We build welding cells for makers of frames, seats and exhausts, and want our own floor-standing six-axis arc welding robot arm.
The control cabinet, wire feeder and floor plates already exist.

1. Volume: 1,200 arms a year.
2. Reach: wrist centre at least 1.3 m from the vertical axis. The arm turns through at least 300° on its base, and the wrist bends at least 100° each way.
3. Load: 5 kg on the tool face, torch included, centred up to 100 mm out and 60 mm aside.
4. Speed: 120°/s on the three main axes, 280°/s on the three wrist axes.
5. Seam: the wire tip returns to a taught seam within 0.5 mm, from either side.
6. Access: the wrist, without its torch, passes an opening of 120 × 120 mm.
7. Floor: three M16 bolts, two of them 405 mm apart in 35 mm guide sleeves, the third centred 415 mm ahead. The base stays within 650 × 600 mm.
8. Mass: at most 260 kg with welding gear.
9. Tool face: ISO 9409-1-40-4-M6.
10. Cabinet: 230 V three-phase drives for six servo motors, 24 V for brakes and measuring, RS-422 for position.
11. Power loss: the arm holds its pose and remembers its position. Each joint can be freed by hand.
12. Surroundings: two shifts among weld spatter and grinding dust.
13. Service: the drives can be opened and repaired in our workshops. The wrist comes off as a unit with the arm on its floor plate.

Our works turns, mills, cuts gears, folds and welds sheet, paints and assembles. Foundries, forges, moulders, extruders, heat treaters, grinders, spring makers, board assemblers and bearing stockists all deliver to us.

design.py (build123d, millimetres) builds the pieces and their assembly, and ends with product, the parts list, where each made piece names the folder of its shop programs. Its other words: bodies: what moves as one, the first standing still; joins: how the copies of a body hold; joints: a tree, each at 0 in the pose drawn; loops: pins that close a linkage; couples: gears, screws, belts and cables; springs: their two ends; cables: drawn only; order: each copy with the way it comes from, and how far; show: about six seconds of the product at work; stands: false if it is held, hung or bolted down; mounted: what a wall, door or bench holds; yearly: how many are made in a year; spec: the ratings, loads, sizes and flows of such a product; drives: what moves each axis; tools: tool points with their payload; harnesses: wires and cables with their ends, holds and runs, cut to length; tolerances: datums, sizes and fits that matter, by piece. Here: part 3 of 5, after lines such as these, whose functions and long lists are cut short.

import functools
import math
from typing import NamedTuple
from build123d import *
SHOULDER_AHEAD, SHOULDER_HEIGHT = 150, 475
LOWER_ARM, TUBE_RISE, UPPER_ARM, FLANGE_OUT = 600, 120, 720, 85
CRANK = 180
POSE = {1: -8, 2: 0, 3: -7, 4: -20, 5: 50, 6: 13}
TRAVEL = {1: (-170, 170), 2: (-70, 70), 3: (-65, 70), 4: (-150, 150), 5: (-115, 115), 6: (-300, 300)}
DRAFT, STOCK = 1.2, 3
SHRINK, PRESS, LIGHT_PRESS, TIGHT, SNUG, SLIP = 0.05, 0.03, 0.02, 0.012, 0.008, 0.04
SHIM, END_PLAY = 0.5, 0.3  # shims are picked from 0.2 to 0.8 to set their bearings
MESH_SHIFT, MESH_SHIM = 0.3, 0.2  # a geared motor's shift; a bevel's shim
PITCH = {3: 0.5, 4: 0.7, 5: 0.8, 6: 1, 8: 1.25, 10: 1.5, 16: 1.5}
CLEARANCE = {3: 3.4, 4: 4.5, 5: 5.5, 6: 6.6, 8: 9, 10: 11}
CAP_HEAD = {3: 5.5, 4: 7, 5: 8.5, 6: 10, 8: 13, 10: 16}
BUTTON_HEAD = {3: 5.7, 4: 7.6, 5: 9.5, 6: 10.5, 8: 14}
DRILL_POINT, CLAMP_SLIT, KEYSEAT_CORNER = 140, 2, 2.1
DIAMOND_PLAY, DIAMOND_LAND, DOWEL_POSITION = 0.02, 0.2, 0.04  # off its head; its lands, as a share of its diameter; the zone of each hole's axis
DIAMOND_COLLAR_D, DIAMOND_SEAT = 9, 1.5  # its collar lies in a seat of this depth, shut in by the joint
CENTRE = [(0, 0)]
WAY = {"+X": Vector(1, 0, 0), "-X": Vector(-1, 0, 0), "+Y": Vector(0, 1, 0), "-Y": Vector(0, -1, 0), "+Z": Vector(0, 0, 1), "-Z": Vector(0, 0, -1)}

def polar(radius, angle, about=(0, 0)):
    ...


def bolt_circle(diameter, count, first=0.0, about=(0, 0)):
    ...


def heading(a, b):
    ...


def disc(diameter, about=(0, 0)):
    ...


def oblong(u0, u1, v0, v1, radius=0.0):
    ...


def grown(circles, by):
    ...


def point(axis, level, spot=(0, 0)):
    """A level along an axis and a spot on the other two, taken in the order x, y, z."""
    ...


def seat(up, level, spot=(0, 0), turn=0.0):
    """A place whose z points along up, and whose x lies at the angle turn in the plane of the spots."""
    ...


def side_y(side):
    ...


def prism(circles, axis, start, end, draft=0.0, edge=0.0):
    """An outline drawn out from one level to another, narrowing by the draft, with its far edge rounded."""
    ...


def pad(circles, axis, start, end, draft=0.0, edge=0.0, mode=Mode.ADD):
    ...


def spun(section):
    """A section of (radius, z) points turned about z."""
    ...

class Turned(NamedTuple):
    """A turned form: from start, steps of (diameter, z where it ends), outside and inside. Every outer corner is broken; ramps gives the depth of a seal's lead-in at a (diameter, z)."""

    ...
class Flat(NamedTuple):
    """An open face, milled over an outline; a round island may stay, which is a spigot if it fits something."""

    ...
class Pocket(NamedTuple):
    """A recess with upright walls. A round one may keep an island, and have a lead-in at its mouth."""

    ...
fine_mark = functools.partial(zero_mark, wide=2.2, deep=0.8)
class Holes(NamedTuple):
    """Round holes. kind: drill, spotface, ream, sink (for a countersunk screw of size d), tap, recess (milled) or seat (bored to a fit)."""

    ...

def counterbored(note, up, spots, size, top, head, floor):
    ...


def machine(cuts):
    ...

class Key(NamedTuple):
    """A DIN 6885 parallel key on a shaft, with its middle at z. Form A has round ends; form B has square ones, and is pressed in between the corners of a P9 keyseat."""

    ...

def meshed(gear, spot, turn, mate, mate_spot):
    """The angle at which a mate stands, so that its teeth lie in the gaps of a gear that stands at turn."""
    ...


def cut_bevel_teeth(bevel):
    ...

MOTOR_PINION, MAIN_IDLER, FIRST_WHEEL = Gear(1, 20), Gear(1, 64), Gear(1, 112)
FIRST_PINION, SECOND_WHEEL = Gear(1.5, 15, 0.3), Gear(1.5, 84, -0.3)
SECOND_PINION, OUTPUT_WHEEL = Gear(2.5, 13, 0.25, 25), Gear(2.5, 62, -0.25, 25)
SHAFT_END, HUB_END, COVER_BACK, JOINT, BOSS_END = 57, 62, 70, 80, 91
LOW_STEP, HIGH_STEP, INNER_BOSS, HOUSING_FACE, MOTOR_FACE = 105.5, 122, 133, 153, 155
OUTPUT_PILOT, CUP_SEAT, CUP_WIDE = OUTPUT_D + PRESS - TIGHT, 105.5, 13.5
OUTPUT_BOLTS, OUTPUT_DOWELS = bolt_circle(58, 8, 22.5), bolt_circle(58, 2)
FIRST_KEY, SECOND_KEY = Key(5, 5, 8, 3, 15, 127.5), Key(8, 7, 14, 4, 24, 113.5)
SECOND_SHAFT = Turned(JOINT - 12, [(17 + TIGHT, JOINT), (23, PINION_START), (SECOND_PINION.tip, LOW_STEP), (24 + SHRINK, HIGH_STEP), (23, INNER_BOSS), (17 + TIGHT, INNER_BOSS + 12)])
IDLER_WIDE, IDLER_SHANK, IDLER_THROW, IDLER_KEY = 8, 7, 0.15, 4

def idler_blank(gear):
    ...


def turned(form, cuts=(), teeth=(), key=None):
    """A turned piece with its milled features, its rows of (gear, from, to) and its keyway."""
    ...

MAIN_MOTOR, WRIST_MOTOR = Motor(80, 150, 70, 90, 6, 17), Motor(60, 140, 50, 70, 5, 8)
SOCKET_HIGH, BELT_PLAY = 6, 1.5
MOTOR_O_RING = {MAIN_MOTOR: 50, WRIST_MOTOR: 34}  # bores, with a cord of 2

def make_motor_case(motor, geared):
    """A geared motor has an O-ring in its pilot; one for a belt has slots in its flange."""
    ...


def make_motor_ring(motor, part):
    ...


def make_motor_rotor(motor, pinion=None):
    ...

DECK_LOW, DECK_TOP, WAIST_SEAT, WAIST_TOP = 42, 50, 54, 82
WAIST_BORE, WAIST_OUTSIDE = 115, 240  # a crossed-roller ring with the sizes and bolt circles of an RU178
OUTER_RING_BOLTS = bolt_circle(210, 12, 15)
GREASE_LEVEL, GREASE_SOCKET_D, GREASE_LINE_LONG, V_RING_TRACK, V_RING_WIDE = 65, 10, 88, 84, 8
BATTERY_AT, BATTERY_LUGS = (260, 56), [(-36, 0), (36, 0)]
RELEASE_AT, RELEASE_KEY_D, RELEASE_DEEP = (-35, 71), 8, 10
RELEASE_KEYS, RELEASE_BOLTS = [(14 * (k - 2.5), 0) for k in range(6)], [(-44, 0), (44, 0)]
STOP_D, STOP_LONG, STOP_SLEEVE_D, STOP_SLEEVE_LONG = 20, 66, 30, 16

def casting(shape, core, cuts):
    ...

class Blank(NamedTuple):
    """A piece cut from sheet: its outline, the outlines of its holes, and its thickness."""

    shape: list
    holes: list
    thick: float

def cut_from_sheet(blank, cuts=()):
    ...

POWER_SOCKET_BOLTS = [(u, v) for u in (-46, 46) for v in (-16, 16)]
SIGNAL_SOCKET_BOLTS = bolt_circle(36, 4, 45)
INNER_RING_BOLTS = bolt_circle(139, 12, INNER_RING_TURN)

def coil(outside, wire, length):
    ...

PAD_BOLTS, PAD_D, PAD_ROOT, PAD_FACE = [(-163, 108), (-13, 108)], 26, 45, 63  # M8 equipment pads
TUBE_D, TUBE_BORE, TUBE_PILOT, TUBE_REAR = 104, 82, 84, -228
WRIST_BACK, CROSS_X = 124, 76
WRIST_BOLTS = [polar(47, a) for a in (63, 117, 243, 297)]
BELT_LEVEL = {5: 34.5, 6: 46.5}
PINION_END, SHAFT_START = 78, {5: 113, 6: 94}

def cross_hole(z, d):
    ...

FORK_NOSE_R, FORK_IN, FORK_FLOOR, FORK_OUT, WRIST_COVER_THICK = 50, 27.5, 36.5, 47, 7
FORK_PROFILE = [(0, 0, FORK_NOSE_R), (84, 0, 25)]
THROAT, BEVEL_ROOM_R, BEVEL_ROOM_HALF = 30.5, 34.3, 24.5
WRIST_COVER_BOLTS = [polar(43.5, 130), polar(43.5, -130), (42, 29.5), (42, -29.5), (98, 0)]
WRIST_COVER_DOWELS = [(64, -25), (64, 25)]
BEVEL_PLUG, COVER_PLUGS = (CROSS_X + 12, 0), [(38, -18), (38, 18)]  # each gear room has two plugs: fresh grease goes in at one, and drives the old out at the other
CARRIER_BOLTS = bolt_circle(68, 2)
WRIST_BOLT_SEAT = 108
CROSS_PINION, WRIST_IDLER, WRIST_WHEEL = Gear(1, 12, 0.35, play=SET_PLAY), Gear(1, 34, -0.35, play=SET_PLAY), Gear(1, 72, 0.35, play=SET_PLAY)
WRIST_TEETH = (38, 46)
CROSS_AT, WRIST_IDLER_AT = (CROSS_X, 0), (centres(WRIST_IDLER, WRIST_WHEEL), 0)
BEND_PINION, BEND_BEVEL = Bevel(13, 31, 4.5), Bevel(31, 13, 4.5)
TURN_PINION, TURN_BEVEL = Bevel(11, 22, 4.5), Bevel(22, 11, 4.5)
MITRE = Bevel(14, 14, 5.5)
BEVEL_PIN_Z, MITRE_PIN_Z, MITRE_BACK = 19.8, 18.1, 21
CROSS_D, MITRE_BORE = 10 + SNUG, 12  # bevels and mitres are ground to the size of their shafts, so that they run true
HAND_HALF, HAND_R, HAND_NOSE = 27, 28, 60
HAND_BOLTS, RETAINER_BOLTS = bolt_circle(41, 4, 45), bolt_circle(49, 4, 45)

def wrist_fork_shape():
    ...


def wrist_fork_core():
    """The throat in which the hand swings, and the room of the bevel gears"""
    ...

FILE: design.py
WRIST_FORK_CUTS = [
    Flat("tube joint", "+X", disc(TUBE_D), WRIST_BACK + 5, WRIST_BACK),
    Holes("seat", "carrier pilot", "+X", CENTRE, TUBE_PILOT, WRIST_BACK, WRIST_BACK - 3),
    Holes("tap", "carrier screws", "+X", CARRIER_BOLTS, 4, WRIST_BACK - 3, WRIST_BACK - 12),
    Holes("drill", "wrist screws", "+X", WRIST_BOLTS, CLEARANCE[5], WRIST_BACK, WRIST_BOLT_SEAT, True),
    Pocket("inner faces of the cheeks", "-X", oblong(-FORK_IN, FORK_IN, -66, 66, 11), -FORK_NOSE_R, 30),
    Holes("spotface", "wrist screw heads", "-X", WRIST_BOLTS, 11, 30, WRIST_BOLT_SEAT),
    fine_mark("-X", -FORK_NOSE_R, 0, (FORK_IN - 2, FORK_IN + 8), deep=1.5),
    *(Pocket("mouth of a screw's groove", up, oblong(30, WRIST_BOLT_SEAT, y - 4.4, y + 4.4, 2.1), way * 50, way * 43) for up, way in (("+Z", 1), ("-Z", -1)) for y in (-22.6, 22.6)),
    *(Holes("tap", "grease plug", up, [BEVEL_PLUG], 6, way * TUBE_D / 2, way * (BEVEL_ROOM_R - 1), True) for up, way in (("+Z", 1), ("-Z", -1))),
    *(
        cut
        for side, lip, outside, wide in ((1, 59, 65, 7), (-1, 23, 28, 7.5))
        for cut in (
            Flat("cover face", side_y(side), grown(FORK_PROFILE, -1), side * TUBE_D / 2, side * FORK_OUT),
            Pocket("gear room", side_y(side), [(0, 0, 39), (*WRIST_IDLER_AT, 20), (*CROSS_AT, 11)], side * FORK_OUT, side * FORK_FLOOR),
            Holes("recess", "trunnion passage", side_y(side), CENTRE, lip, side * FORK_FLOOR, side * FORK_IN, True),
            Holes("seat", "axis 5 bearing", side_y(side), CENTRE, outside, side * FORK_FLOOR, side * (FORK_FLOOR - wide)),
            Holes("drill", "cross shaft passage", side_y(side), [CROSS_AT], 16, side * FORK_FLOOR, side * BEVEL_ROOM_HALF, True),
            Holes("seat", "cross shaft bearing", side_y(side), [CROSS_AT], 19, side * FORK_FLOOR, side * (FORK_FLOOR - 10 - MESH_SHIM)),
            Holes("ream", "idler pin", side_y(side), [polar(IDLER_THROW, 90, WRIST_IDLER_AT)], IDLER_SHANK, side * FORK_FLOOR, side * BEVEL_ROOM_HALF, True),
            Holes("tap", "cover screws", side_y(side), WRIST_COVER_BOLTS, 3, side * FORK_OUT, side * (FORK_OUT - 7)),
            Holes("ream", "cover dowels", side_y(side), WRIST_COVER_DOWELS, 3, side * FORK_OUT, side * (FORK_OUT - 5)),
        )
    ),
]


def make_wrist_fork():
    return casting(wrist_fork_shape(), wrist_fork_core(), WRIST_FORK_CUTS)


WRIST_COVER_SHAPE, WRIST_COVER_EDGE = grown(FORK_PROFILE, -1), 2
WRIST_COVER_CUTS = [
    Holes("sink", "cover screws", "+Z", WRIST_COVER_BOLTS, 3, WRIST_COVER_THICK, 0, True),
    Pocket("round recess", "+Z", disc(66), WRIST_COVER_THICK, WRIST_COVER_THICK - 1),
    Pocket("long recess", "+Z", oblong(18, 65, -10, 10, 6.2), WRIST_COVER_THICK, WRIST_COVER_THICK - 1.5),
    Holes("seat", "cross shaft bearing", "-Z", [CROSS_AT], 16, 0, 5 + MESH_SHIM),
    Holes("spotface", "cross shaft relief", "-Z", [CROSS_AT], 13, 5 + MESH_SHIM, 5.6),
    Holes("ream", "dowels", "-Z", WRIST_COVER_DOWELS, 3, 0, 4),
    Holes("tap", "grease plugs", "-Z", COVER_PLUGS, 6, 0, WRIST_COVER_THICK, True),
]


def make_wrist_cover():
    with BuildPart() as cover:
        pad(WRIST_COVER_SHAPE, "Z", 0, WRIST_COVER_THICK, edge=WRIST_COVER_EDGE)
        machine(WRIST_COVER_CUTS)
    return cover.part


@functools.cache
def hand_shape():
    with BuildPart() as shape:
        add(seat("-X", 0, turn=90) * spun([(0, 0), (HAND_R, 0), (HAND_R, HAND_NOSE + 2), (0, HAND_NOSE + 4.5)]))
        for side in (-1, 1):
            pad(disc(2 * HAND_R + 2), "Y", 0, side * (HAND_HALF + 2), DRAFT)
    return shape.part


@functools.cache
def hand_core():
    return seat("-X", 0, turn=90) * spun([(0, 1), (14, 2), (14, HAND_NOSE + 45), (0, HAND_NOSE + 47)])


FLANGE_BEARINGS = 34
HAND_CUTS = [
    *(Flat("side face", side_y(side), oblong(-HAND_NOSE - 3, HAND_R + 1, -HAND_R - 1, HAND_R + 1), side * (HAND_HALF + 2), side * HAND_HALF) for side in (1, -1)),
    Holes("seat", "bend gear pilot", "+Y", CENTRE, 32, HAND_HALF, -MITRE_BACK),
    Holes("seat", "turn gear bearing", "+Y", CENTRE, 21, -MITRE_BACK, -MITRE_BACK - 5),
    Holes("tap", "bend gear screws", "+Y", HAND_BOLTS, 4, HAND_HALF, HAND_HALF - 8.5),
    fine_mark("+Y", HAND_HALF, 180, (FORK_NOSE_R - 2, HAND_NOSE - 3)),
    Holes("drill", "turn gear passage", "-Y", CENTRE, 18, -HAND_HALF, -MITRE_BACK - 5, True),
    Flat("nose", "-X", disc(2 * HAND_R), -HAND_NOSE - 4, -HAND_NOSE),
    Holes("seat", "flange bearings", "-X", CENTRE, 42, -HAND_NOSE, -FLANGE_BEARINGS),
    Holes("recess", "mitre room", "-X", CENTRE, 33, -FLANGE_BEARINGS, -4),
    Holes("tap", "retainer screws", "-X", RETAINER_BOLTS, 3, -HAND_NOSE, 7 - HAND_NOSE),
    # Two grease plugs lie in line with the mitre's pin, which is driven in through one and out through the other
    *(Holes("tap", "grease plug", up, [(0, -MITRE_PIN_Z)], 5, way * (HAND_R + 1), way * 15, True) for up, way in (("+Z", 1), ("-Z", -1))),
]


def make_hand():
    return casting(hand_shape(), hand_core(), HAND_CUTS)


PINION_CARRIER = Turned(0, [(TUBE_PILOT - SLIP, 9), (42, 17)], [(32, 7), (28, 10), (32, 17)])
PINION_CARRIER_CUTS = [Holes("drill", "fork screws", "+Z", CARRIER_BOLTS, CLEARANCE[4], 9, 0, True)]
PINION_SHOULDER = WRIST_BACK - 3 - CROSS_X
# The turn pinion's head bears on the bend pinion's face through a needle thrust bearing; a shim under its washer sets the cone distance
PINION_FACE, THRUST_D, THRUST_CAGE, THRUST_WASHER = BEND_PINION.rim()[0][1], 19, 2, 1
TURN_PINION_BACK, NEEDLE_FLOOR = PINION_FACE - MESH_SHIM - THRUST_WASHER - THRUST_CAGE, PINION_FACE + 8.5
CROSS_SHAFT = Turned(14.5, [(CROSS_D, FORK_FLOOR - 5), (CROSS_PINION.tip, WRIST_TEETH[1]), (9.8, FORK_OUT), (8 + SNUG, FORK_OUT + 5)], edge=0.3)
BEND_GEAR = Turned(21, [(32 - SLIP, HAND_HALF), (50, FORK_FLOOR), (54.5, WRIST_TEETH[0]), (WRIST_WHEEL.tip, WRIST_TEETH[1])], [(21 - TIGHT, 26), (17, WRIST_TEETH[1])])
BEND_GEAR_CUTS = counterbored("hand screws", "+Z", HAND_BOLTS, 4, WRIST_TEETH[1], 40, HAND_HALF)
TURN_GEAR = Turned(-26, [(12, FORK_FLOOR + 0.5 + SHIM), (17, WRIST_TEETH[0]), (WRIST_WHEEL.tip, WRIST_TEETH[1])])
FLANGE_KEY = Key(5, 5, 12, 3, 15, 65.5)
# The bearing pair may be 0.5 under width. Retainer and flange stand clear of nose and shaft by more than that, so their screws always clamp the rings
RETAINER_GAP, FLANGE_SHAFT_END = 0.8, 73
FLANGE_SHAFT = Turned(10, [(MITRE_BORE, MITRE_BACK), (26, FLANGE_BEARINGS - SHIM), (20, 57), (15 + PRESS, FLANGE_SHAFT_END)])

FLANGE_SHAFT_CUTS = [FLANGE_KEY.keyseat(), cross_hole(MITRE_PIN_Z, MITRE_BORE), Holes("tap", "flange screw", "+Z", CENTRE, 6, FLANGE_SHAFT_END, 58.5)]
RETAINER = Turned(58, [(42 - 0.1, HAND_NOSE + RETAINER_GAP), (2 * HAND_R, 67)], [(34, 65), (28, 67)])
RETAINER_CUTS = [Holes("drill", "nose screws", "+Z", RETAINER_BOLTS, CLEARANCE[3], 67, HAND_NOSE, True), fine_mark("+Z", 67, 90, (HAND_R - 5, HAND_R + 1))]
# ISO 9409-1-40-4-M6: rim 50 h8, recess 25 H8, four M6 on 40, pin hole 6 H7
TOOL_BOLTS, TOOL_DOWEL = bolt_circle(40, 4, 45), (20, 0)
TOOL_FLANGE = Turned(58, [(26, 73), (50, FLANGE_OUT)], [(15, 74), (22, 79), (25, FLANGE_OUT)])
TOOL_FLANGE_CUTS = [
    Holes("tap", "tool screws", "+Z", TOOL_BOLTS, 6, FLANGE_OUT, 73, True),
    Holes("ream", "tool dowel", "+Z", [TOOL_DOWEL], 6, FLANGE_OUT, FLANGE_OUT - 8),
    fine_mark("+Z", FLANGE_OUT, 180, (23, 26)),
]


def bevel_wheel_section(bevel):
    rim = bevel.rim(17.5)
    recess, bore = rim[0][0] - 0.4, CROSS_D / 2
    return [(recess, rim[0][1]), *rim, (10, 17.5), (10, 22.5), (6.4, 22.5), (6.4, FORK_FLOOR - 10), (5.3, FORK_FLOOR - 10), (bore, FORK_FLOOR - 10.3), (bore, 14.5), (recess, 14.5)]


def bend_pinion_section():
    rim = BEND_PINION.rim()
    front, end, cup = PINION_FACE, PINION_END, (12 - LIGHT_PRESS) / 2
    shank = [(rim[-1][0], PINION_SHOULDER), (10, PINION_SHOULDER), (10, end - 0.5), (9.5, end)]
    return [(cup, front), *rim, *shank, (8, end), (8, end - 5), (6.5, end - 5), (6.5, end - 6), (4.5, end - 6), (4.5, NEEDLE_FLOOR), (cup, NEEDLE_FLOOR)]


def turn_pinion_section():
    rim, end, r = TURN_PINION.rim(TURN_PINION_BACK), SHAFT_START[6] - 1.5, (8 + SNUG) / 2
    return [(0, rim[0][1]), *rim, (r, TURN_PINION_BACK), (r, end - 0.5), (r - 0.5, end), (0, end)]


def mitre_section():
    rim, bore = MITRE.rim(), MITRE_BORE / 2
    return [(bore, rim[0][1]), *rim, (10, rim[-1][1]), (10, 20.6), (7.4, 20.6), (7.4, MITRE_BACK), (6.3, MITRE_BACK), (bore, MITRE_BACK - 0.3)]


def bevel_gear(bevel, section, cuts=()):
    with BuildPart() as gear:
        add(spun(section))
        cut_bevel_teeth(bevel)
        machine(cuts)
    return gear.part


def make_bend_pinion():
    return bevel_gear(BEND_PINION, bend_pinion_section())


def make_turn_pinion():
    return bevel_gear(TURN_PINION, turn_pinion_section())


def make_bend_bevel():
    return bevel_gear(BEND_BEVEL, bevel_wheel_section(BEND_BEVEL), [cross_hole(BEVEL_PIN_Z, 20)])


def make_turn_bevel():
    return bevel_gear(TURN_BEVEL, bevel_wheel_section(TURN_BEVEL), [cross_hole(BEVEL_PIN_Z, 20)])


def make_mitre_gear():
    return bevel_gear(MITRE, mitre_section(), [cross_hole(MITRE_PIN_Z, 20)])


def make_pinion_carrier():
    return turned(PINION_CARRIER, PINION_CARRIER_CUTS)


def make_cross_shaft():
    return turned(CROSS_SHAFT, [cross_hole(BEVEL_PIN_Z, 10)], [(CROSS_PINION, FORK_FLOOR - 5, WRIST_TEETH[1])])


def make_wrist_idler():
    return turned(idler_blank(WRIST_IDLER), teeth=[(WRIST_IDLER, 0, IDLER_WIDE)])


def make_bend_gear():
    return turned(BEND_GEAR, BEND_GEAR_CUTS, [(WRIST_WHEEL, *WRIST_TEETH)])


def make_turn_gear():
    return turned(TURN_GEAR, [cross_hole(MITRE_PIN_Z, 12)], [(WRIST_WHEEL, *WRIST_TEETH)])


def make_flange_shaft():
    return turned(FLANGE_SHAFT, FLANGE_SHAFT_CUTS)


def make_retainer():
    return turned(RETAINER, RETAINER_CUTS)


def make_tool_flange():
    return turned(TOOL_FLANGE, TOOL_FLANGE_CUTS, key=FLANGE_KEY)


# ---------------------------------------------------------------- welding gear; z runs out from the flange's face

SENSOR_LONG, TORCH_OFFSET, TORCH_D, STEM_D = 40, 42, 38, 20
CLAMP_START, CLAMP_LONG = 135, 70
NECK_START, NECK_BEND, NECK_RADIUS, WIRE_TIP = 215, 22, 100, 350
STEM_BOLTS = bolt_circle(62, 4)
TORCH_STEM = Turned(SENSOR_LONG, [(76, SENSOR_LONG + 7), (32, CLAMP_START), (STEM_D, CLAMP_START + CLAMP_LONG)], edge=1)
TORCH_STEM_CUTS = [Holes("drill", "sensor screws", "-Z", STEM_BOLTS, CLEARANCE[6], SENSOR_LONG, SENSOR_LONG + 7, True)]
TORCH_CLAMP_SHAPE = [(0, 0, 17), (TORCH_OFFSET, 0, 26)]
CLAMP_BOLTS = [(16.5, 17), (16.5, 53)]
TORCH_CLAMP_CUTS = [
    Holes("ream", "stem bore", "+Z", CENTRE, STEM_D + SLIP, CLAMP_LONG, 0, True),
    Holes("seat", "torch bore", "+Z", [(TORCH_OFFSET, 0)], TORCH_D + SLIP, CLAMP_LONG, 0, True),
    *counterbored("clamp screws", "+Y", CLAMP_BOLTS, 6, 23, 12, CLAMP_SLIT / 2),
    Holes("tap", "clamp screws", "+Y", CLAMP_BOLTS, 6, 0, -22.5, True),
]


def make_torch_stem():
    return turned(TORCH_STEM, TORCH_STEM_CUTS)


def make_torch_clamp():
    with BuildPart() as clamp:
        pad(TORCH_CLAMP_SHAPE, "Z", 0, CLAMP_LONG)
        machine(TORCH_CLAMP_CUTS)
        pad(oblong(-20, TORCH_OFFSET, -CLAMP_SLIT / 2, CLAMP_SLIT / 2), "Z", 0, CLAMP_LONG, mode=Mode.SUBTRACT)
    return clamp.part


SENSOR_THREADS = Holes("tap", "stem screws", "+Z", STEM_BOLTS, 6, SENSOR_LONG, SENSOR_LONG - 11)
SENSOR_SOCKET, TORCH_LEAD = seat("+Y", 46, (0, 11), 90), (TORCH_OFFSET, TORCH_D / 2, 120)


def make_crash_sensor():
    with BuildPart() as sensor:
        add(spun(Turned(-4, [(25 - SLIP, 0), (72, 6), (94, 16), (80, 24), (92, 32), (78, SENSOR_LONG)], edge=1.5).section()))
        add(SENSOR_SOCKET * spun(Turned(-1, [(8, SOCKET_HIGH)]).section()))
        machine([*counterbored("flange screws", "+Z", TOOL_BOLTS, 6, SENSOR_LONG, 10, 0), Holes("ream", "dowel", "-Z", [TOOL_DOWEL], 6, 0, 9), SENSOR_THREADS])
    return sensor.part


def make_torch_body():
    with BuildPart() as body:
        r = TORCH_D / 2
        add(spun([(0, 75), (14, 75), (r, 110), (r, NECK_START - 6), (11, NECK_START), (0, NECK_START)]))
    return body.part


def make_torch_neck():
    """Swan neck, gas nozzle and contact tip; the wire meets axis 6 at the tool point."""
    bend = math.radians(NECK_BEND)
    corner = WIRE_TIP - TORCH_OFFSET / math.tan(bend)
    aim = Vector(-math.sin(bend), 0, math.cos(bend))
    tip = Vector(-TORCH_OFFSET, 0, WIRE_TIP)
    with BuildPart() as neck:
        with BuildLine():
            FilletPolyline((0, 0, NECK_START), (0, 0, corner), tip - aim * 52, radius=NECK_RADIUS)
        with BuildSketch(Plane.XY.offset(NECK_START)):
            Circle(7)
        sweep()
        add(Plane(tip, z_dir=-aim) * spun([(0, 12), (2.5, 12), (3, 30), (6.5, 30), (6, 14), (7.5, 14), (10, 28), (10, 55), (0, 55)]))
    return neck.part


# The hose support lies in the plane y = 0 of its own; the post stands along z.
POST_FOOT, POST_LEAN, SUPPORT_THICK = (-222, 108), 12, 8
SUPPORT_BAR = Blank(oblong(-234, 2, 93, 123, 4), [disc(CLEARANCE[8], spot) for spot in PAD_BOLTS], SUPPORT_THICK)
SUPPORT_ROD_D, SUPPORT_COIL_D, SUPPORT_COIL_WIRE, SUPPORT_COIL_LONG = 14, 22.9, 4.5, 75
SUPPORT_COIL_WOUND = 22.6  # its bore is wound 0.4 under the spigots, and drawn nearly as they open it
POST_D, POST_LONG, COIL_GRIP = 24, 142, 25
SUPPORT_POST = Turned(-12, [(POST_D, POST_LONG), (SUPPORT_ROD_D, POST_LONG + COIL_GRIP)], edge=1)
SUPPORT_POST_CUTS = [Pocket("lap for the bar", "+Y", oblong(-24, 24, -24, 20, 9), POST_D / 2, SUPPORT_THICK / 2)]
SUPPORT_LEGS, SUPPORT_BENDS, SUPPORT_BEND_R = (37, 80, 150), (12, 104), 30
HOSE_D, HOSE_SLEEVE_D, HOSE_ASIDE, RING_R, RING_WIRE = 22, 28, 7, 24, 6


def support_path():
    """Points along the bent rod in (x, z), and the angle at which it ends."""
    here, angle, points = (0, 0), 90, [(0, 0)]
    for leg, bend in zip(SUPPORT_LEGS, (*SUPPORT_BENDS, 0)):
        here = polar(leg, angle, here)
        points.append(here)
        if bend:
            centre = polar(SUPPORT_BEND_R, angle + 90, here)
            points += [polar(SUPPORT_BEND_R, angle - 90 + bend * share, centre) for share in (0.5, 1)]
            here, angle = points[-1], angle + bend
    return points, angle


def make_support_bar():
    return cut_from_sheet(SUPPORT_BAR)


def make_support_post():
    return turned(SUPPORT_POST, SUPPORT_POST_CUTS)


def make_support_spring():
    return coil(SUPPORT_COIL_D, SUPPORT_COIL_WIRE, SUPPORT_COIL_LONG)


def make_support_rod():
    points, _ = support_path()
    with BuildPart() as rod:
        with BuildLine(Plane.XZ):
            for k in range(0, len(points), 3):
                Line(*points[k : k + 2])
                if k + 3 < len(points):
                    ThreePointArc(*points[k + 1 : k + 4])
        with BuildSketch():
            Circle(SUPPORT_ROD_D / 2)
        sweep()
    return rod.part


def make_hose_ring():
    with BuildPart() as ring:
        Torus(RING_R, RING_WIRE / 2)
    return ring.part


# ---------------------------------------------------------------- bought parts

BEARINGS = {  # bore, outside, width, and the name and grams of those that are no stock ball bearings
    "608": (8, 22, 7),
    "688": (8, 16, 5),
    "696": (6, 15, 5),
    "6001": (12, 28, 8),
    "6001 2RS": (12, 28, 8, "sealed ball bearing 6001-2RS", 22),
    "6800": (10, 19, 5),
    "6801": (12, 21, 5),
    "6801 2RS": (12, 21, 5, "sealed ball bearing 6801-2RS", 6),
    "6804": (20, 32, 7),
    "6805": (25, 37, 7),
    "6810": (50, 65, 7, "sealed ball bearing 6810-2RS", 52),
    "6814": (70, 90, 10, "sealed ball bearing 6814-2RS", 140),
    "6815": (75, 95, 10, "sealed ball bearing 6815-2RS", 150),
    "6818": (90, 115, 13, "sealed ball bearing 6818-2RS", 280),
    "4202": (15, 35, 14, "double-row ball bearing 4202-2RS", 70),
    "7004": (20, 42, 12, "angular contact ball bearing 7004 A, of a back-to-back pair ground for medium preload,", 68),
    "32005": (25, 47, 15, "tapered roller bearing 32005 X", 115),
    "LL714649": (76.2, 105.57, CUP_WIDE, "tapered roller bearing LL714649/LL714610", 320),
    "NJ203": (17, 40, 12, "cylindrical roller bearing NJ203", 70),
    "HK0808": (8, 12, 8, "needle roller bearing HK0808", 3),
}
NJ_TRACK, NJ_RIB = 22.1, 2  # the diameter under an NJ203's rollers, and the width of its ribs
WAIST_THREADS = Holes("tap", "base screws", "-Z", OUTER_RING_BOLTS, 8, 0, WAIST_TOP - WAIST_SEAT, True)
GREASE_PORT = Holes("tap", "grease port", "+Y", [(0, GREASE_LEVEL - WAIST_SEAT)], 6, WAIST_OUTSIDE / 2, WAIST_OUTSIDE / 2 - 8)
GREASE_SOCKET = Holes("tap", "nipple", "+Z", CENTRE, 6, GREASE_LINE_LONG, GREASE_LINE_LONG - 8)


def make_bearing_ring(kind, ring):
    bore, outside, wide, *sold = BEARINGS[kind]
    land = bore + 0.32 * (outside - bore)
    shield = outside - 0.3 * (outside - bore)
    row = [(land, 0.3 * wide), (shield, 0.7 * wide)] * bool(sold)  # the rolling elements go with the inner ring, which in the HK0808 is only its needle cage
    if ring == "inner":
        return turned(Turned(0, [*row, (land, wide)], [(bore, wide)], 0))
    raceway = [(d + 0.1, z + gap) for (d, z), gap in zip(row, (-0.05, 0.05))]
    return turned(Turned(0, [(outside, wide)], [(shield, 0.3), *raceway, (land + 0.1, wide - 0.3), (shield, wide)], 0))


def make_separable_ring(kind, ring):
    """The inner ring draws out toward +z."""
    bore, outside, wide, name, _ = BEARINGS[kind]
    r, rim = bore / 2, outside / 2
    land, shoulder, mouth = (r + share * (rim - r) for share in (0.35, 0.65, 0.85))
    if "tapered" in name:
        cone = [(r, 0), (land, 0), (land, 1), (shoulder, 1), (mouth, wide - 3), (land, wide - 3), (land, wide), (r, wide)]
        cup = [(shoulder + 0.05, 0), (rim, 0), (rim, wide), (mouth + 0.05, wide), (mouth + 0.05, wide - 3), (shoulder + 0.05, 1)]
        with BuildPart() as piece:
            add(spun(cone if ring == "inner" else cup))
        return piece.part
    if ring == "inner":
        return turned(Turned(0, [(NJ_TRACK, wide - NJ_RIB), (2 * land, wide)], [(bore, wide)]))
    return turned(Turned(0, [(outside, wide)], [(2 * shoulder, NJ_RIB), (NJ_TRACK + SLIP, wide - NJ_RIB - SLIP), (2 * shoulder, wide)]))


def make_waist_ring(ring):
    high = WAIST_TOP - WAIST_SEAT
    if ring == "outer":
        way = GREASE_PORT._replace(kind="drill", d=3, floor=88, through=True)
        return turned(Turned(0, [(WAIST_OUTSIDE, high)], [(182, 2), (178.1, high - 2), (182, high)]), [WAIST_THREADS, GREASE_PORT, way])
    return turned(Turned(0, [(178, high)], [(WAIST_BORE, high)]), counterbored("pan screws", "-Z", INNER_RING_BOLTS, 8, 0, 10, high))


def make_v_ring():
    """Drawn as it sits, stretched from its free bore of 225, with its lip 0.2 into the track that it presses on."""
    r, lip = WAIST_OUTSIDE / 2, V_RING_WIDE + 0.2
    with BuildPart() as ring:
        add(spun([(r - 0.2, 0), (r + 5, 0), (r + 5, 4), (r + 1.8, 4.8), (r + 6.5, lip - 0.8), (r + 6, lip), (r - 0.2, 5.6)]))
    return ring.part


def make_grease_line():
    return turned(Turned(-6, [(6, GREASE_LINE_LONG - 15), (GREASE_SOCKET_D, GREASE_LINE_LONG)], [(3, GREASE_LINE_LONG)]), [GREASE_SOCKET])


def make_grease_nipple():
    with BuildPart() as nipple:
        add(spun([(1, -5.5), (2.5, -5.5), (3, -5), (3, 3), (2.2, 4.5), (2.2, 5.5), (3.25, 7), (3.25, 8), (2, 9.5), (0, 9.5), (0, 0), (1, 0)]))
        with BuildSketch():
            RegularPolygon(3.5, 6, major_radius=False)
        extrude(amount=3)
    return nipple.part


def make_screw(standard, size, length):
    r, tip = size / 2, min(0.12 * size, 0.6)
    head = {
        "ISO4762": lambda: [(r, 0), (CAP_HEAD[size] / 2, 0), (CAP_HEAD[size] / 2, 0.9 * size), (0.45 * CAP_HEAD[size], size)],
        "ISO7380": lambda: [(r, 0), (BUTTON_HEAD[size] / 2, 0), (BUTTON_HEAD[size] / 2, 0.08 * size), (0.42 * BUTTON_HEAD[size], 0.3 * size), (0.24 * BUTTON_HEAD[size], 0.55 * size)],
        "ISO10642": lambda: [(r, -0.62 * size), (1.12 * size, 0)],
        "ISO4026": lambda: [(r, 0)],
    }[standard]()
    top = head[-1][1]
    with BuildPart() as screw:
        add(spun([(0, -length), (r - tip, -length), (r, tip - length), *head, (0, top)]))
        with BuildSketch(Plane.XY.offset(top)):
            RegularPolygon({"ISO4762": 0.4, "ISO4026": 0.25}.get(standard, 0.32) * size, 6, major_radius=False)
        extrude(amount=-min(0.45 * size, 5), mode=Mode.SUBTRACT)
    return screw.part


def make_dowel(d, length, bore=0):
    return turned(Turned(0, [(d, length)], [(bore, length)], 0.3))


def make_diamond_pin(d, length, shank):
    """Its shank is a press fit in a reamed hole; its head is relieved on both x sides, and bears on two lands."""
    head, land, collar = d - DIAMOND_PLAY, DIAMOND_LAND * d / 2, shank + DIAMOND_SEAT - 0.1
    corner = math.sqrt(head**2 / 4 - land**2)
    with BuildPart() as pin:
        add(spun(Turned(0, [(d + TIGHT, shank), (DIAMOND_COLLAR_D, collar), (head, length)], edge=0.2).section()))
        with BuildSketch(Plane.XY.offset(collar)):
            Polygon((land, -d), (d, -d), (d, d), (land, d), (land, corner), (0.4 * d, 0), (land, -corner), align=None)
            mirror(about=Plane.YZ)
        extrude(amount=length - collar, mode=Mode.SUBTRACT)
    return pin.part


def make_washer(bore, outside, thick):
    return turned(Turned(0, [(outside, thick)], [(bore, thick)], 0))


def make_key(key):
    with BuildPart() as piece:
        pad(key.shape(0), "Z", 0, key.height)
    return piece.part


def make_seal(bore, outside, wide):
    r, rim = bore / 2, outside / 2
    with BuildPart() as seal:
        add(spun([(r, 1.5), (r + 1.2, 0.6), (r + 2, wide - 1.5), (rim - 1.5, wide - 1.5), (rim - 1.5, 0), (rim, 0), (rim, wide), (r + 0.8, wide), (r, 2.5)]))
    return seal.part


def make_buffer(d, high):
    return turned(Turned(-8, [(6, 0), (d, high)], edge=1))


def make_hex_screw(size, length, flats, head):
    with BuildPart() as screw:
        add(spun(Turned(-length, [(size, 1)]).section()))
        with BuildSketch():
            RegularPolygon(flats / 2, 6, major_radius=False)
        extrude(amount=head)
    return screw.part


class Clamp(NamedTuple):
    """A twin loom clamp: it lies on z = 0, the looms run along x, and one M5 screw passes between them"""

    power: float
    resolver: float
    high: float
    pitch: float = 20


TRUNK_CLAMP, ARM_CLAMP = Clamp(12.5, 12, 20), Clamp(8.5, 8.5, 14, 17)


def make_clamp(clamp):
    with BuildPart() as block:
        pad(oblong(-9, 9, -clamp.pitch + 1, clamp.pitch - 1, 2), "Z", 0, clamp.high)
        for d, side in ((clamp.power, -1), (clamp.resolver, 1)):
            pad(disc(d, (side * clamp.pitch / 2, clamp.high / 2)), "X", -9, 9, mode=Mode.SUBTRACT)
        pad(disc(CLEARANCE[5]), "Z", 0, clamp.high, mode=Mode.SUBTRACT)
    return block.part


CLIP_BORE, CLIP_EYE, CLIP_TAB = 18, (17, 11), 2  # a P-clip: its screw stands on the origin, and the trunk runs along x


def make_p_clip():
    with BuildPart() as clip:
        pad([(*CLIP_EYE, CLIP_EYE[1]), (8, 1, 1)], "X", -7.5, 7.5)
        pad(oblong(-7.5, 7.5, -6, CLIP_EYE[0], 3), "Z", 0, CLIP_TAB)
        pad(disc(CLIP_BORE, CLIP_EYE), "X", -7.5, 7.5, mode=Mode.SUBTRACT)
        pad(disc(CLEARANCE[5]), "Z", 0, CLIP_TAB, mode=Mode.SUBTRACT)
    return clip.part


def make_tie_mount():
    with BuildPart() as mount:
        pad(oblong(-11, 11, -8, 8, 2), "Z", 0, 9)
        pad(oblong(-3, 3, 5, 7.5), "Y", -8, 8, mode=Mode.SUBTRACT)
        machine(counterbored("screw", "+Z", CENTRE, 4, 9, 3, 0))
    return mount.part


POWER_SOCKET_THREADS = Holes("tap", "panel screws", "+Z", POWER_SOCKET_BOLTS, 4, 0, -7, True)
SIGNAL_SOCKET_THREADS = Holes("tap", "panel screws", "+Z", SIGNAL_SOCKET_BOLTS, 3, 0, -4, True)
RELEASE_THREADS = Holes("tap", "panel screws", "+Z", RELEASE_BOLTS, 3, 0, -6)
SOCKET_DEEP, RELIEF_DEEP = 18, 60
POWER_CONTACTS, SIGNAL_CONTACTS = [(7 * u - 31.5, 7 * v - 10.5) for u in range(10) for v in range(4)], bolt_circle(11, 6)
EARTH_CONTACT = (35.2, 0)  # on the shell; it stands proud of the others, so that it makes first and breaks last


def make_power_socket():
    with BuildPart() as socket:
        pad(oblong(-52, 52, -22, 22, 4), "Z", -7, 0)
        pad(oblong(-39.5, 39.5, -17.5, 17.5, 3), "Z", -SOCKET_DEEP, 12)
        pad(oblong(-5, 5, -17.5, -15.5), "Z", -SOCKET_DEEP, -RELIEF_DEEP - 4)  # the tongue that the loom is tied to, and the head that keeps the tie on
        pad(oblong(-8, 8, -17.5, -15.5), "Z", -RELIEF_DEEP - 4, -RELIEF_DEEP - 8)
        pad(oblong(-37, 37, -15, 15, 2), "Z", 0, 12, mode=Mode.SUBTRACT)
        with BuildSketch():
            with Locations(*POWER_CONTACTS):
                Rectangle(1.6, 1.6)
        extrude(amount=9)
        with BuildSketch():
            with Locations(EARTH_CONTACT):
                Rectangle(1.6, 8)
        extrude(amount=11.5)
        machine([POWER_SOCKET_THREADS])
    return socket.part


def make_signal_socket():
    with BuildPart() as socket:
        add(spun(Turned(-SOCKET_DEEP, [(23, 12)], [(0, 2), (19, 12)]).section()))
        pad(oblong(-17, 17, -17, 17, 3), "Z", -4, 0)
        with BuildSketch(Plane.XY.offset(2)):
            with Locations(*SIGNAL_CONTACTS):
                Circle(0.8)
        extrude(amount=7)
        machine([SIGNAL_SOCKET_THREADS])
    return socket.part


def make_brake_release():
    with BuildPart() as strip:
        pad(oblong(-48, 48, -5.5, 5.5, 1), "Z", -RELEASE_DEEP, 0)
        add([prism(disc(RELEASE_KEY_D - 0.6, spot), "Z", 0, 6.5, edge=1) for spot in RELEASE_KEYS])
        machine([RELEASE_THREADS])
    return strip.part


EARTH_BAR_HIGH, EARTH_WAYS = 10, (-29, -22, -15, -8, 8, 15, 22)


def make_earth_bar():
    with BuildPart() as bar:
        pad(oblong(-34, 27, -5, 5), "Z", 0, EARTH_BAR_HIGH)
        add([prism(disc(5, (x, 0)), "Z", EARTH_BAR_HIGH, EARTH_BAR_HIGH + 2) for x in EARTH_WAYS])
        pad(disc(CLEARANCE[5]), "Z", 0, EARTH_BAR_HIGH, mode=Mode.SUBTRACT)
    return bar.part


def make_battery():
    with BuildPart() as battery:
        pad(oblong(-28, 28, -24, 24, 3), "Z", 0, 18, edge=2)
        pad(oblong(-43, 43, -8, 8, 4), "Z", 6, 8)
        machine([Holes("drill", "lugs", "+Z", BATTERY_LUGS, CLEARANCE[3], 8, 6, True)])
    return battery.part


# ---------------------------------------------------------------- the links' frames; axes 2, 3 and 5 count forward and down

TURRET = Rot(0, 0, POSE[1])
SHOULDER = TURRET * Pos(-SHOULDER_AHEAD, 0, SHOULDER_HEIGHT)
ARM = SHOULDER * Rot(0, -POSE[2], 0)
CRANK_FRAME = SHOULDER * Rot(0, -POSE[3], 0)
ROD = CRANK_FRAME * Pos(CRANK, 0, 0) * Rot(0, POSE[3] - POSE[2], 0)
UPPER = ARM * Pos(0, 0, LOWER_ARM) * Rot(0, POSE[2] - POSE[3], 0)
ROLL = UPPER * Pos(0, 0, TUBE_RISE) * Rot(-POSE[4], 0, 0)
WRIST = ROLL * Pos(-UPPER_ARM, 0, 0)
HAND = WRIST * Rot(0, -POSE[5], 0)
FLANGE = HAND * seat("-X", 0, turn=90 - POSE[6])
TOOL = FLANGE * Pos(0, 0, FLANGE_OUT)

# ---------------------------------------------------------------- pieces, their places and the order of assembly

PAINT, BLACK = "#ecebe4 paint", "black paint"
GEAR_STEEL = "case-hardening steel 16MnCr5"
MADE = [
    ("cast iron", PAINT, "Base, Turntable, Oil pan, Left housing, Right housing, Left cover, Right cover, Hand"),
    ("ductile iron", PAINT, "Lower arm, Crank"),
    ("aluminium A356", PAINT, "Elbow housing, Gear case, Wrist fork"),
    ("aluminium 6061-T6", PAINT, "Arm tube, Wrist cover, Gear wall"),
    ("aluminium 6061-T6", "aluminium", "Bend pulley, Turn pulley, Pinion carrier, Coupling"),
    ("aluminium 6061-T6", BLACK, "Torch stem, Torch clamp"),
    (GEAR_STEEL, "steel", "Output gear, First shaft, Second shaft, First wheel, Second wheel, Main idler, Roll wheel, Roll cluster, Cross shaft, Wrist idler"),
    (GEAR_STEEL, "steel", "Bend gear, Turn gear, Bend pinion, Turn pinion, Bend bevel, Turn bevel, Mitre gear, Seal ring"),
    ("alloy steel 42CrMo4", "steel", "Idler pin, Main idler pin, Rod pin, Flange shaft, Tool flange"),
    ("alloy steel 42CrMo4", PAINT, "Elbow stub, Spring pin"),
    ("steel C45", "steel", "Cable tube, Inner coupling, Motor pulley, Retainer, Crank hub"),
    ("phosphor bronze", "bronze", "Spring roller"),
    ("structural steel S355", PAINT, "Spindle, Rod tube, Rod eye"),
    ("structural steel S355", "steel", "Outer shaft, Inner shaft, Stop pin"),
    ("steel DC01", "zinc steel", "Bottom plate"),
    ("structural steel S355", PAINT, "Cable post, Cable stand, Cable guide, Belt hatch"),
    ("steel DC01", "steel", "Hub shim, Roll shim, Elbow shim"),
    ("steel DC01", "dark grey paint", "Connector plate, Board tray"),
    ("mild steel S235", BLACK, "Support bar, Support post, Support rod, Hose ring"),
    ("spring steel", PAINT, "Balance spring"),
    ("spring steel", BLACK, "Support spring"),
    ("FR4", "green", "Measurement board"),
    ("rubber CR", "black rubber", "Cable boot"),
    ("PET", "white plastic", "Glide liner"),
]
PIECES = {name: {"folder": name.lower().replace(" ", "_"), "material": material, "finish": finish} for material, finish, names in MADE for name in names.split(", ")}
PLACES, BODIES, JOINS, JOINTS, COUPLES, ORDER, BOUGHT = {}, {"base": []}, [], {}, [], [], {}
MOTORS, CLAMPS, CLIPS, TIES = {}, {}, {}, {}
LOOPS = [{"between": ["rod", "elbow housing"], "at": list((ROD * Pos(0, 0, LOWER_ARM)).position), "axis": list(Plane(ROD).y_dir)}]


def xyz(place, *local):
    return [round(v, 4) for v in (place * Pos(*local or (0, 0, 0))).position]


def along(place, *local):
    return [round(v, 7) for v in (place * Pos(*local or (0, 0, 1))).position - place.position]


def place_of(copy):
    piece, _, number = copy.rpartition("-")
    return PLACES[piece][int(number) - 1]


def body_of(copy):
    return next(body for body, copies in BODIES.items() if copy in copies)


def buy(piece, name, make, *sizes, **facts):
    PIECES[piece], BOUGHT[piece] = {"bought": name, **facts}, functools.partial(make, *sizes)
    return piece


def tapped(holes):
    return [{"male": False, "d": holes.d, "pitch": PITCH[holes.d], "from": list(point(holes.up, holes.top, s)), "to": list(point(holes.up, holes.floor, s))} for s in holes.spots]


def stud(d, length):
    return [{"male": True, "d": d, "pitch": PITCH[d], "from": [0, 0, 0], "to": [0, 0, -length]}]


def copy_at(piece, body, place):
    PLACES.setdefault(piece, []).append(place)
    BODIES.setdefault(body, []).append(f"{piece}-{len(PLACES[piece])}")
    return BODIES[body][-1]


def step(steps, copies, way=None, travel=0, **more):
    steps.append({"put": copies, **({"from": way, "travel": travel} if travel else {}), **more})


def put(steps, piece, body, place, travel=0, **more):
    """One copy, or a list of them, that comes along its own z: from +z, or from -z with a negative travel."""
    places = place if isinstance(place, list) else [place]
    copies = [copy_at(piece, body, p) for p in places]
    step(steps, copies, along(places[0], 0, 0, math.copysign(1, travel)), abs(travel), **more)
    return copies if isinstance(place, list) else copies[0]


def put_group(steps, name, inner, way=None, travel=0, **more):
    steps.append({"group": name, "steps": inner})
    step(steps, ["@" + name], way, travel, **more)


def press(a, b):
    JOINS.append([a, b, "press"])


def screws(steps, body, frame, up, level, spots, size, length, standard="ISO4762", **more):
    """Cap screws are grade 12.9; every screw on a moving link goes in with threadlocker"""
    kind = {"ISO4762": "Cap", "ISO7380": "Button", "ISO10642": "Countersunk", "ISO4026": "Set"}[standard]
    piece = buy(f"{kind} screw M{size}x{length}", f"{standard} M{size}x{length}", make_screw, standard, size, length)
    return put(steps, piece, body, [frame * seat(up, level, spot) for spot in spots], **(more or {"travel": length + 12}))


def dowels(steps, host, frame, up, level, spots, d, length, travel=0):
    pins = put(steps, buy(f"Dowel {d}x{length}", f"ISO2338 {d}x{length}", make_dowel, d, length), body_of(host), [frame * seat(up, level, s) for s in spots], travel or length + 5)
    for pin in pins:
        press(pin, host)
    return pins


def grooved_pin(steps, host, place, d, length):
    piece = buy(f"Grooved pin {d}x{length}", f"grooved pin ISO 8740 {d} x {length}", make_dowel, d + SHRINK, length, material="steel", finish="steel")
    pin = put(steps, piece, body_of(host), place, length + 5)
    press(pin, host)
    return pin


def locating_pins(steps, host, frame, up, face, spots, d, length, sunk):
    """A round dowel at the first spot, and at the second a diamond pin, with its lands square to the line between them."""
    level = face - sunk * sum(WAY[up])
    dowels(steps, host, frame, up, level, spots[:1], d, length)
    name = f"diamond locating pin {d} x {length}, with a {DIAMOND_COLLAR_D} mm collar, hardened and ground, shank n6 x {sunk - DIAMOND_SEAT:g}, head f7"
    piece = buy(f"Diamond pin {d}x{length}", name, make_diamond_pin, d, length, sunk - DIAMOND_SEAT, material="bearing steel 100Cr6", finish="steel")
    press(put(steps, piece, body_of(host), frame * seat(up, level, spots[1], heading(*spots)), length + 5), host)


def cross_pin(steps, host, shaft, z, length, travel=0, middle=0):
    """A heavy spring pin, drawn closed as it sits in its hole"""
    piece = buy(f"Cross pin 3x{length}", f"slotted spring pin ISO 8752 3 x {length}", make_dowel, 3 + SHRINK, length, 1.8, material="spring steel", finish="blackened steel")
    pin = put(steps, piece, body_of(host), place_of(host) * seat("+X", middle - length / 2, (0, z)), travel or length + 5)
    for part in (host, shaft):
        if body_of(part) == body_of(pin):
            press(pin, part)


def bearing_ring(kind, ring, place, on, make=make_bearing_ring):
    bore, outside, wide, *sold = BEARINGS[kind]
    name = f"{sold[0]} {bore} x {outside} x {wide}" if sold else "BEARING " + kind
    share = 0.7 if ring == ("inner" if "tapered" in name else "outer") else 0.3  # the outer ring is the heavier, but in a tapered bearing the inner one, which carries the rollers
    facts = {"material": "bearing steel 100Cr6", "finish": "steel", "grams": round(sold[1] * share)} if sold else {}
    copy = copy_at(buy(f"Bearing {kind} {ring} ring", name, make, kind, ring, **facts), body_of(on) if "-" in on else on, place)
    if "-" in on:
        press(copy, on)
    return copy


def separable_ring(steps, kind, ring, place, on, travel=30):
    """One ring of a roller bearing that comes apart is pressed home by itself, so that no force goes through the rollers."""
    step(steps, [bearing_ring(kind, ring, place, on, make_separable_ring)], along(place, 0, 0, math.copysign(1, travel)), abs(travel))


def bearing(steps, kind, place, outer_on, inner_on, travel=25):
    """A bearing that comes from its +z. Each ring is pressed on the copy named, or so far only belongs to the body named."""
    rings = [bearing_ring(kind, "outer", place, outer_on), bearing_ring(kind, "inner", place, inner_on)]
    step(steps, rings, along(place), travel)
    return rings


def seal(steps, host, place, bore, outside, wide, travel=20):
    piece = buy(f"Shaft seal {bore:g}x{outside:g}", f"radial shaft seal {bore} x {outside} x {wide} NBR", make_seal, bore, outside, wide, material="rubber NBR", finish="black rubber")
    press(put(steps, piece, body_of(host), place, travel), host)


def key_on(steps, shaft, key):
    size = f"{key.width}x{key.height}x{key.length}"
    piece = buy("Key " + size, f"parallel key DIN 6885 {key.form} {size}", make_key, key, material="steel C45", finish="steel")
    press(put(steps, piece, body_of(shaft), place_of(shaft) * seat("+X", key.shaft / 2 - key.sunk, (0, key.z)), 40), shaft)


def roller_ring(steps, frame, up, face, spot, host, play=0.0):
    """The outer ring of a second shaft's roller bearing, in its casting."""
    separable_ring(steps, "NJ203", "outer", frame * seat(up, face - (BEARINGS["NJ203"][2] + play) * sum(WAY[up]), spot), host)


WASHERS = {  # name, screw, bore, outside, thickness
    "Hard washer M6": ("hardened washer 6.4 x 20 x 3", 6, 6.4, 20, 3),
    "Hard washer M8": ("hardened washer DIN 7349 M8", 8, 8.4, 21, 4),
    "Keeper washer M8": ("washer DIN 440 R M8", 8, 9, 28, 3),
}


def end_screw(steps, body, place, level, washer, length):
    name, size, *sizes = WASHERS[washer]
    put(steps, buy(washer, name, make_washer, *sizes, material="steel", finish="zinc steel"), body, place * Pos(0, 0, level), 14)
    screws(steps, body, place, "+Z", level + sizes[-1], CENTRE, size, length, "ISO7380")


def shim(steps, piece, body, place, bore, outside, thick, travel):
    put(steps, buy(piece, f"shim ring {bore} x {outside} x {thick}", make_washer, bore + 0.1, outside - 0.1, thick, material="steel", finish="steel"), body, place, travel)


def stop_sleeve(steps, piece, pin, level, bore, outside, length):
    buy(piece, f"polyurethane spring tube {outside} x {bore - 0.5}, {length} long", make_washer, bore - 0.5, outside, length, material="TPU", finish="#d8d4c4 plastic")
    press(put(steps, piece, body_of(pin), place_of(pin) * Pos(0, 0, level), 25), pin)


def stop_pin(steps, host, place):
    pin = put(steps, "Stop pin", body_of(host), place, 50)
    press(pin, host)
    stop_sleeve(steps, "Stop sleeve", pin, STOP_LONG - STOP_SLEEVE_LONG, STOP_D, STOP_SLEEVE_D, STOP_SLEEVE_LONG)


def plugs(steps, body, places):
    put(steps, buy("Oil plug", "screw plug DIN 906 M16x1.5", make_screw, "ISO4026", 16, 8, material="steel", finish=PAINT, threads=stud(16, 8)), body, places, 20)


def buffer(steps, body, place, d, high):
    return put(steps, buy(f"Buffer {d}x{high}", f"polyurethane stop buffer {d} x {high} with M6 stud", make_buffer, d, high, material="TPU", finish="#d8d4c4 plastic", grams=10, threads=stud(6, 8)), body, place, 20)

def loom_clamp(steps, name, body, place, clamp, travel=35, **more):
    size = f"{clamp.power}/{clamp.resolver}"
    piece = buy("Trunk clamp" if clamp is TRUNK_CLAMP else "Arm clamp", f"twin cable clamp {size}, two halves with rubber liners", make_clamp, clamp, material="PA6", finish="black plastic")
    CLAMPS[name] = put(steps, piece, body, place, **(more or {"travel": travel})), clamp
    screws(steps, body, place, "+Z", clamp.high, CENTRE, 5, 30 if clamp is TRUNK_CLAMP else 20, "ISO7380", travel=travel)


def p_clip(steps, name, body, place, length):
    """The hex head takes a spanner from the side."""
    CLIPS[name] = put(steps, buy("P-clip", "rubber-lined P-clip DIN 3016, 18 x 15", make_p_clip, material="steel", finish="black rubber", grams=9), body, place, 20)
    put(steps, buy(f"Hex screw M5x{length}", f"ISO4017 M5x{length}", make_hex_screw, 5, length, 8, 3.5), body, place * Pos(0, 0, CLIP_TAB), 20)


def hinge(name, on, moves, place, axis=None):
    JOINTS[name] = {"name": name, "type": "hinge", "on": on, "moves": moves, "at": xyz(place), "axis": along(place)}
    if axis:
        JOINTS[name]["range"] = [end - POSE[axis] for end in TRAVEL[axis]]


def mesh(follower, follower_gear, driver, driver_gear, drive=None, sense=1):
    """Couples two copies whose teeth mesh."""
    follows, drives = (next((j for j in JOINTS.values() if j["moves"] == body_of(copy)), JOINTS.get(drive)) for copy in (follower, driver))
    for joint, copy in ((follows, follower), (drives, driver)):
        sense *= round(Vector(joint["axis"]).dot(Vector(along(place_of(copy)))))
    COUPLES.append({"follows": follows["name"], "drive": drives["name"], "ratio": -sense * driver_gear.teeth / follower_gear.teeth, "between": [follower, driver]})


def servo(steps, axis, body, place, rotor_place, pinion=None):
    """A motor with its stator, brake and resolver, as one bought unit. A geared one has a lip seal on its shaft, which keeps oil from its brake"""
    motor, size, rating, grams = (MAIN_MOTOR, "Main", "1 kW 3.18 Nm", 3900) if axis <= 3 else (WRIST_MOTOR, "Wrist", "200 W 0.64 Nm", 1400)
    name = f"AC servo motor {motor.side} mm 230 V {rating} 3000 rpm with holding brake and resolver" + (", shaft seal and pinion" if pinion else " and 8 mm shaft")
    size = "Roll" if axis == 4 else size
    parts = [
        ("case", make_motor_case, (bool(pinion),), "aluminium", BLACK, 0.26),
        ("stator", make_motor_ring, ("stator",), "steel", "copper", 0.35),
        ("brake", make_motor_ring, ("brake",), "steel", "zinc steel", 0.13),
        ("resolver", make_motor_ring, ("resolver",), "steel", "brass", 0.04),
        ("rotor", make_motor_rotor, (pinion,), "steel", "steel", 0.22),
    ]
    rotor, copies = f"rotor {axis}", []
    for part, make, sizes, material, finish, share in parts:
        piece = buy(f"{size} motor {part}", name, make, motor, *sizes, material=material, finish=finish, grams=round(grams * share))
        copies.append(copy_at(piece, rotor, rotor_place) if part == "rotor" else copy_at(piece, body, place))
    step(steps, copies)
    hinge(rotor, body, rotor, place)
    MOTORS[axis] = copies[0], copies[-1]
    if pinion:
        bore = MOTOR_O_RING[motor]
        put(steps, buy("Motor O ring" if axis <= 3 else "Roll O ring", f"ORING {bore}x2", Torus, bore / 2 + 1, 1, material="rubber NBR"), body, place * Pos(0, 0, -2.25), -40)


def bolt_motor(steps, axis, unit, travel=70, **more):
    case, motor = MOTORS[axis][0], MAIN_MOTOR if axis <= 3 else WRIST_MOTOR
    screw = (motor.screw - 1, 16) if axis in BELT_LEVEL else (motor.screw, 20 if axis <= 3 else 16)
    put_group(steps, f"motor {axis}", unit, along(place_of(case)), travel, **more)
    screws(steps, body_of(case), place_of(case), "+Z", motor.flange, motor.bolts(), *screw, travel=motor.length + 15)


def gear_train(steps, axis, frame, up, lift, cover, spots, output_body, output_frame):
    """The output gear and the two intermediate shafts, stood in their cover. Gives the output gear, the first wheel and the angle at which it stands."""
    roller_ring(steps, frame, up, sum(WAY[up]) * JOINT + lift, spots["Second"], cover)
    unit = []
    wheel = output = put(unit, "Output gear", output_body, output_frame * seat(up, lift))
    dowels(unit, output, place_of(output), "-Z", SHAFT_END + 10.5, OUTPUT_DOWELS, 8, 20)
    if axis > 1:
        separable_ring(unit, "LL714649", "inner", place_of(output) * Pos(0, 0, BOSS_END - CUP_WIDE), output, -40)
    put_group(steps, f"output gear {axis}", unit, along(place_of(output)), 90)
    gear, spot, turn, shafts = OUTPUT_WHEEL, (0, 0), -POSE[1] if axis == 1 else POSE[axis], {}
    for name, pinion, next_gear, key in (("Second", SECOND_PINION, SECOND_WHEEL, SECOND_KEY), ("First", FIRST_PINION, FIRST_WHEEL, FIRST_KEY)):
        turn, spot, body, unit = meshed(gear, spot, turn, pinion, spots[name]), spots[name], f"{name.lower()} shaft {axis}", []
        place = frame * seat(up, lift, spot, turn)
        shafts[name] = put(unit, name + " shaft", body, place)
        hinge(body, "turret", body, place * Pos(0, 0, LOW_STEP))
        mesh(shafts[name], pinion, wheel, gear, "axis 1", -1 if body_of(wheel) == "base" else 1)
        key_on(unit, shafts[name], key)
        wheel, gear = put(unit, name + " wheel", body, place, 45), next_gear
        if name == "Second":
            for toward_gears, end in (("+Z", SECOND_SHAFT.start), ("-Z", SECOND_SHAFT.outside[-1][1])):
                separable_ring(unit, "NJ203", "inner", place * seat(toward_gears, end), shafts[name], -20)
            put_group(steps, body, unit, along(place), 90)
        else:
            for outward, shoulder in (("-Z", JOINT), ("+Z", INNER_BOSS)):
                bearing(unit, "6001", place * seat(outward, shoulder), "turret", shafts[name])
            aside = point(up, 0, polar(6, heading(spots["Second"], spot)))  # the lower bearing passes the second wheel's rim
            put_group(steps, body, unit, path=[along(place, 0, 0, 18), along(frame, *aside), along(place, 0, 0, 72)])
        press(wheel, shafts[name])
    return output, wheel, turn


def idler(steps, host, body, piece, pin_piece, place, pin_place):
    """The pin's head holds the bearing, and the bearing holds the idler by its lip."""
    unit = []
    wheel = put(unit, piece, body, place)
    _, inner = bearing(unit, "608", place * Pos(0, 0, 1), wheel, body_of(host))
    pin = put(unit, pin_piece, body_of(host), pin_place, 25)
    put(unit, buy("Idler spacer", "bearing spacer ring 8 x 12 x 2.5", make_washer, 8.1, 12, 2.5, material="steel", finish="steel"), body_of(host), place * Pos(0, 0, -1.5), -20)
    put_group(steps, body, unit, along(place), 30)
    press(inner, pin)
    press(pin, host)
    hinge(body, body_of(host), body, place)
    return wheel
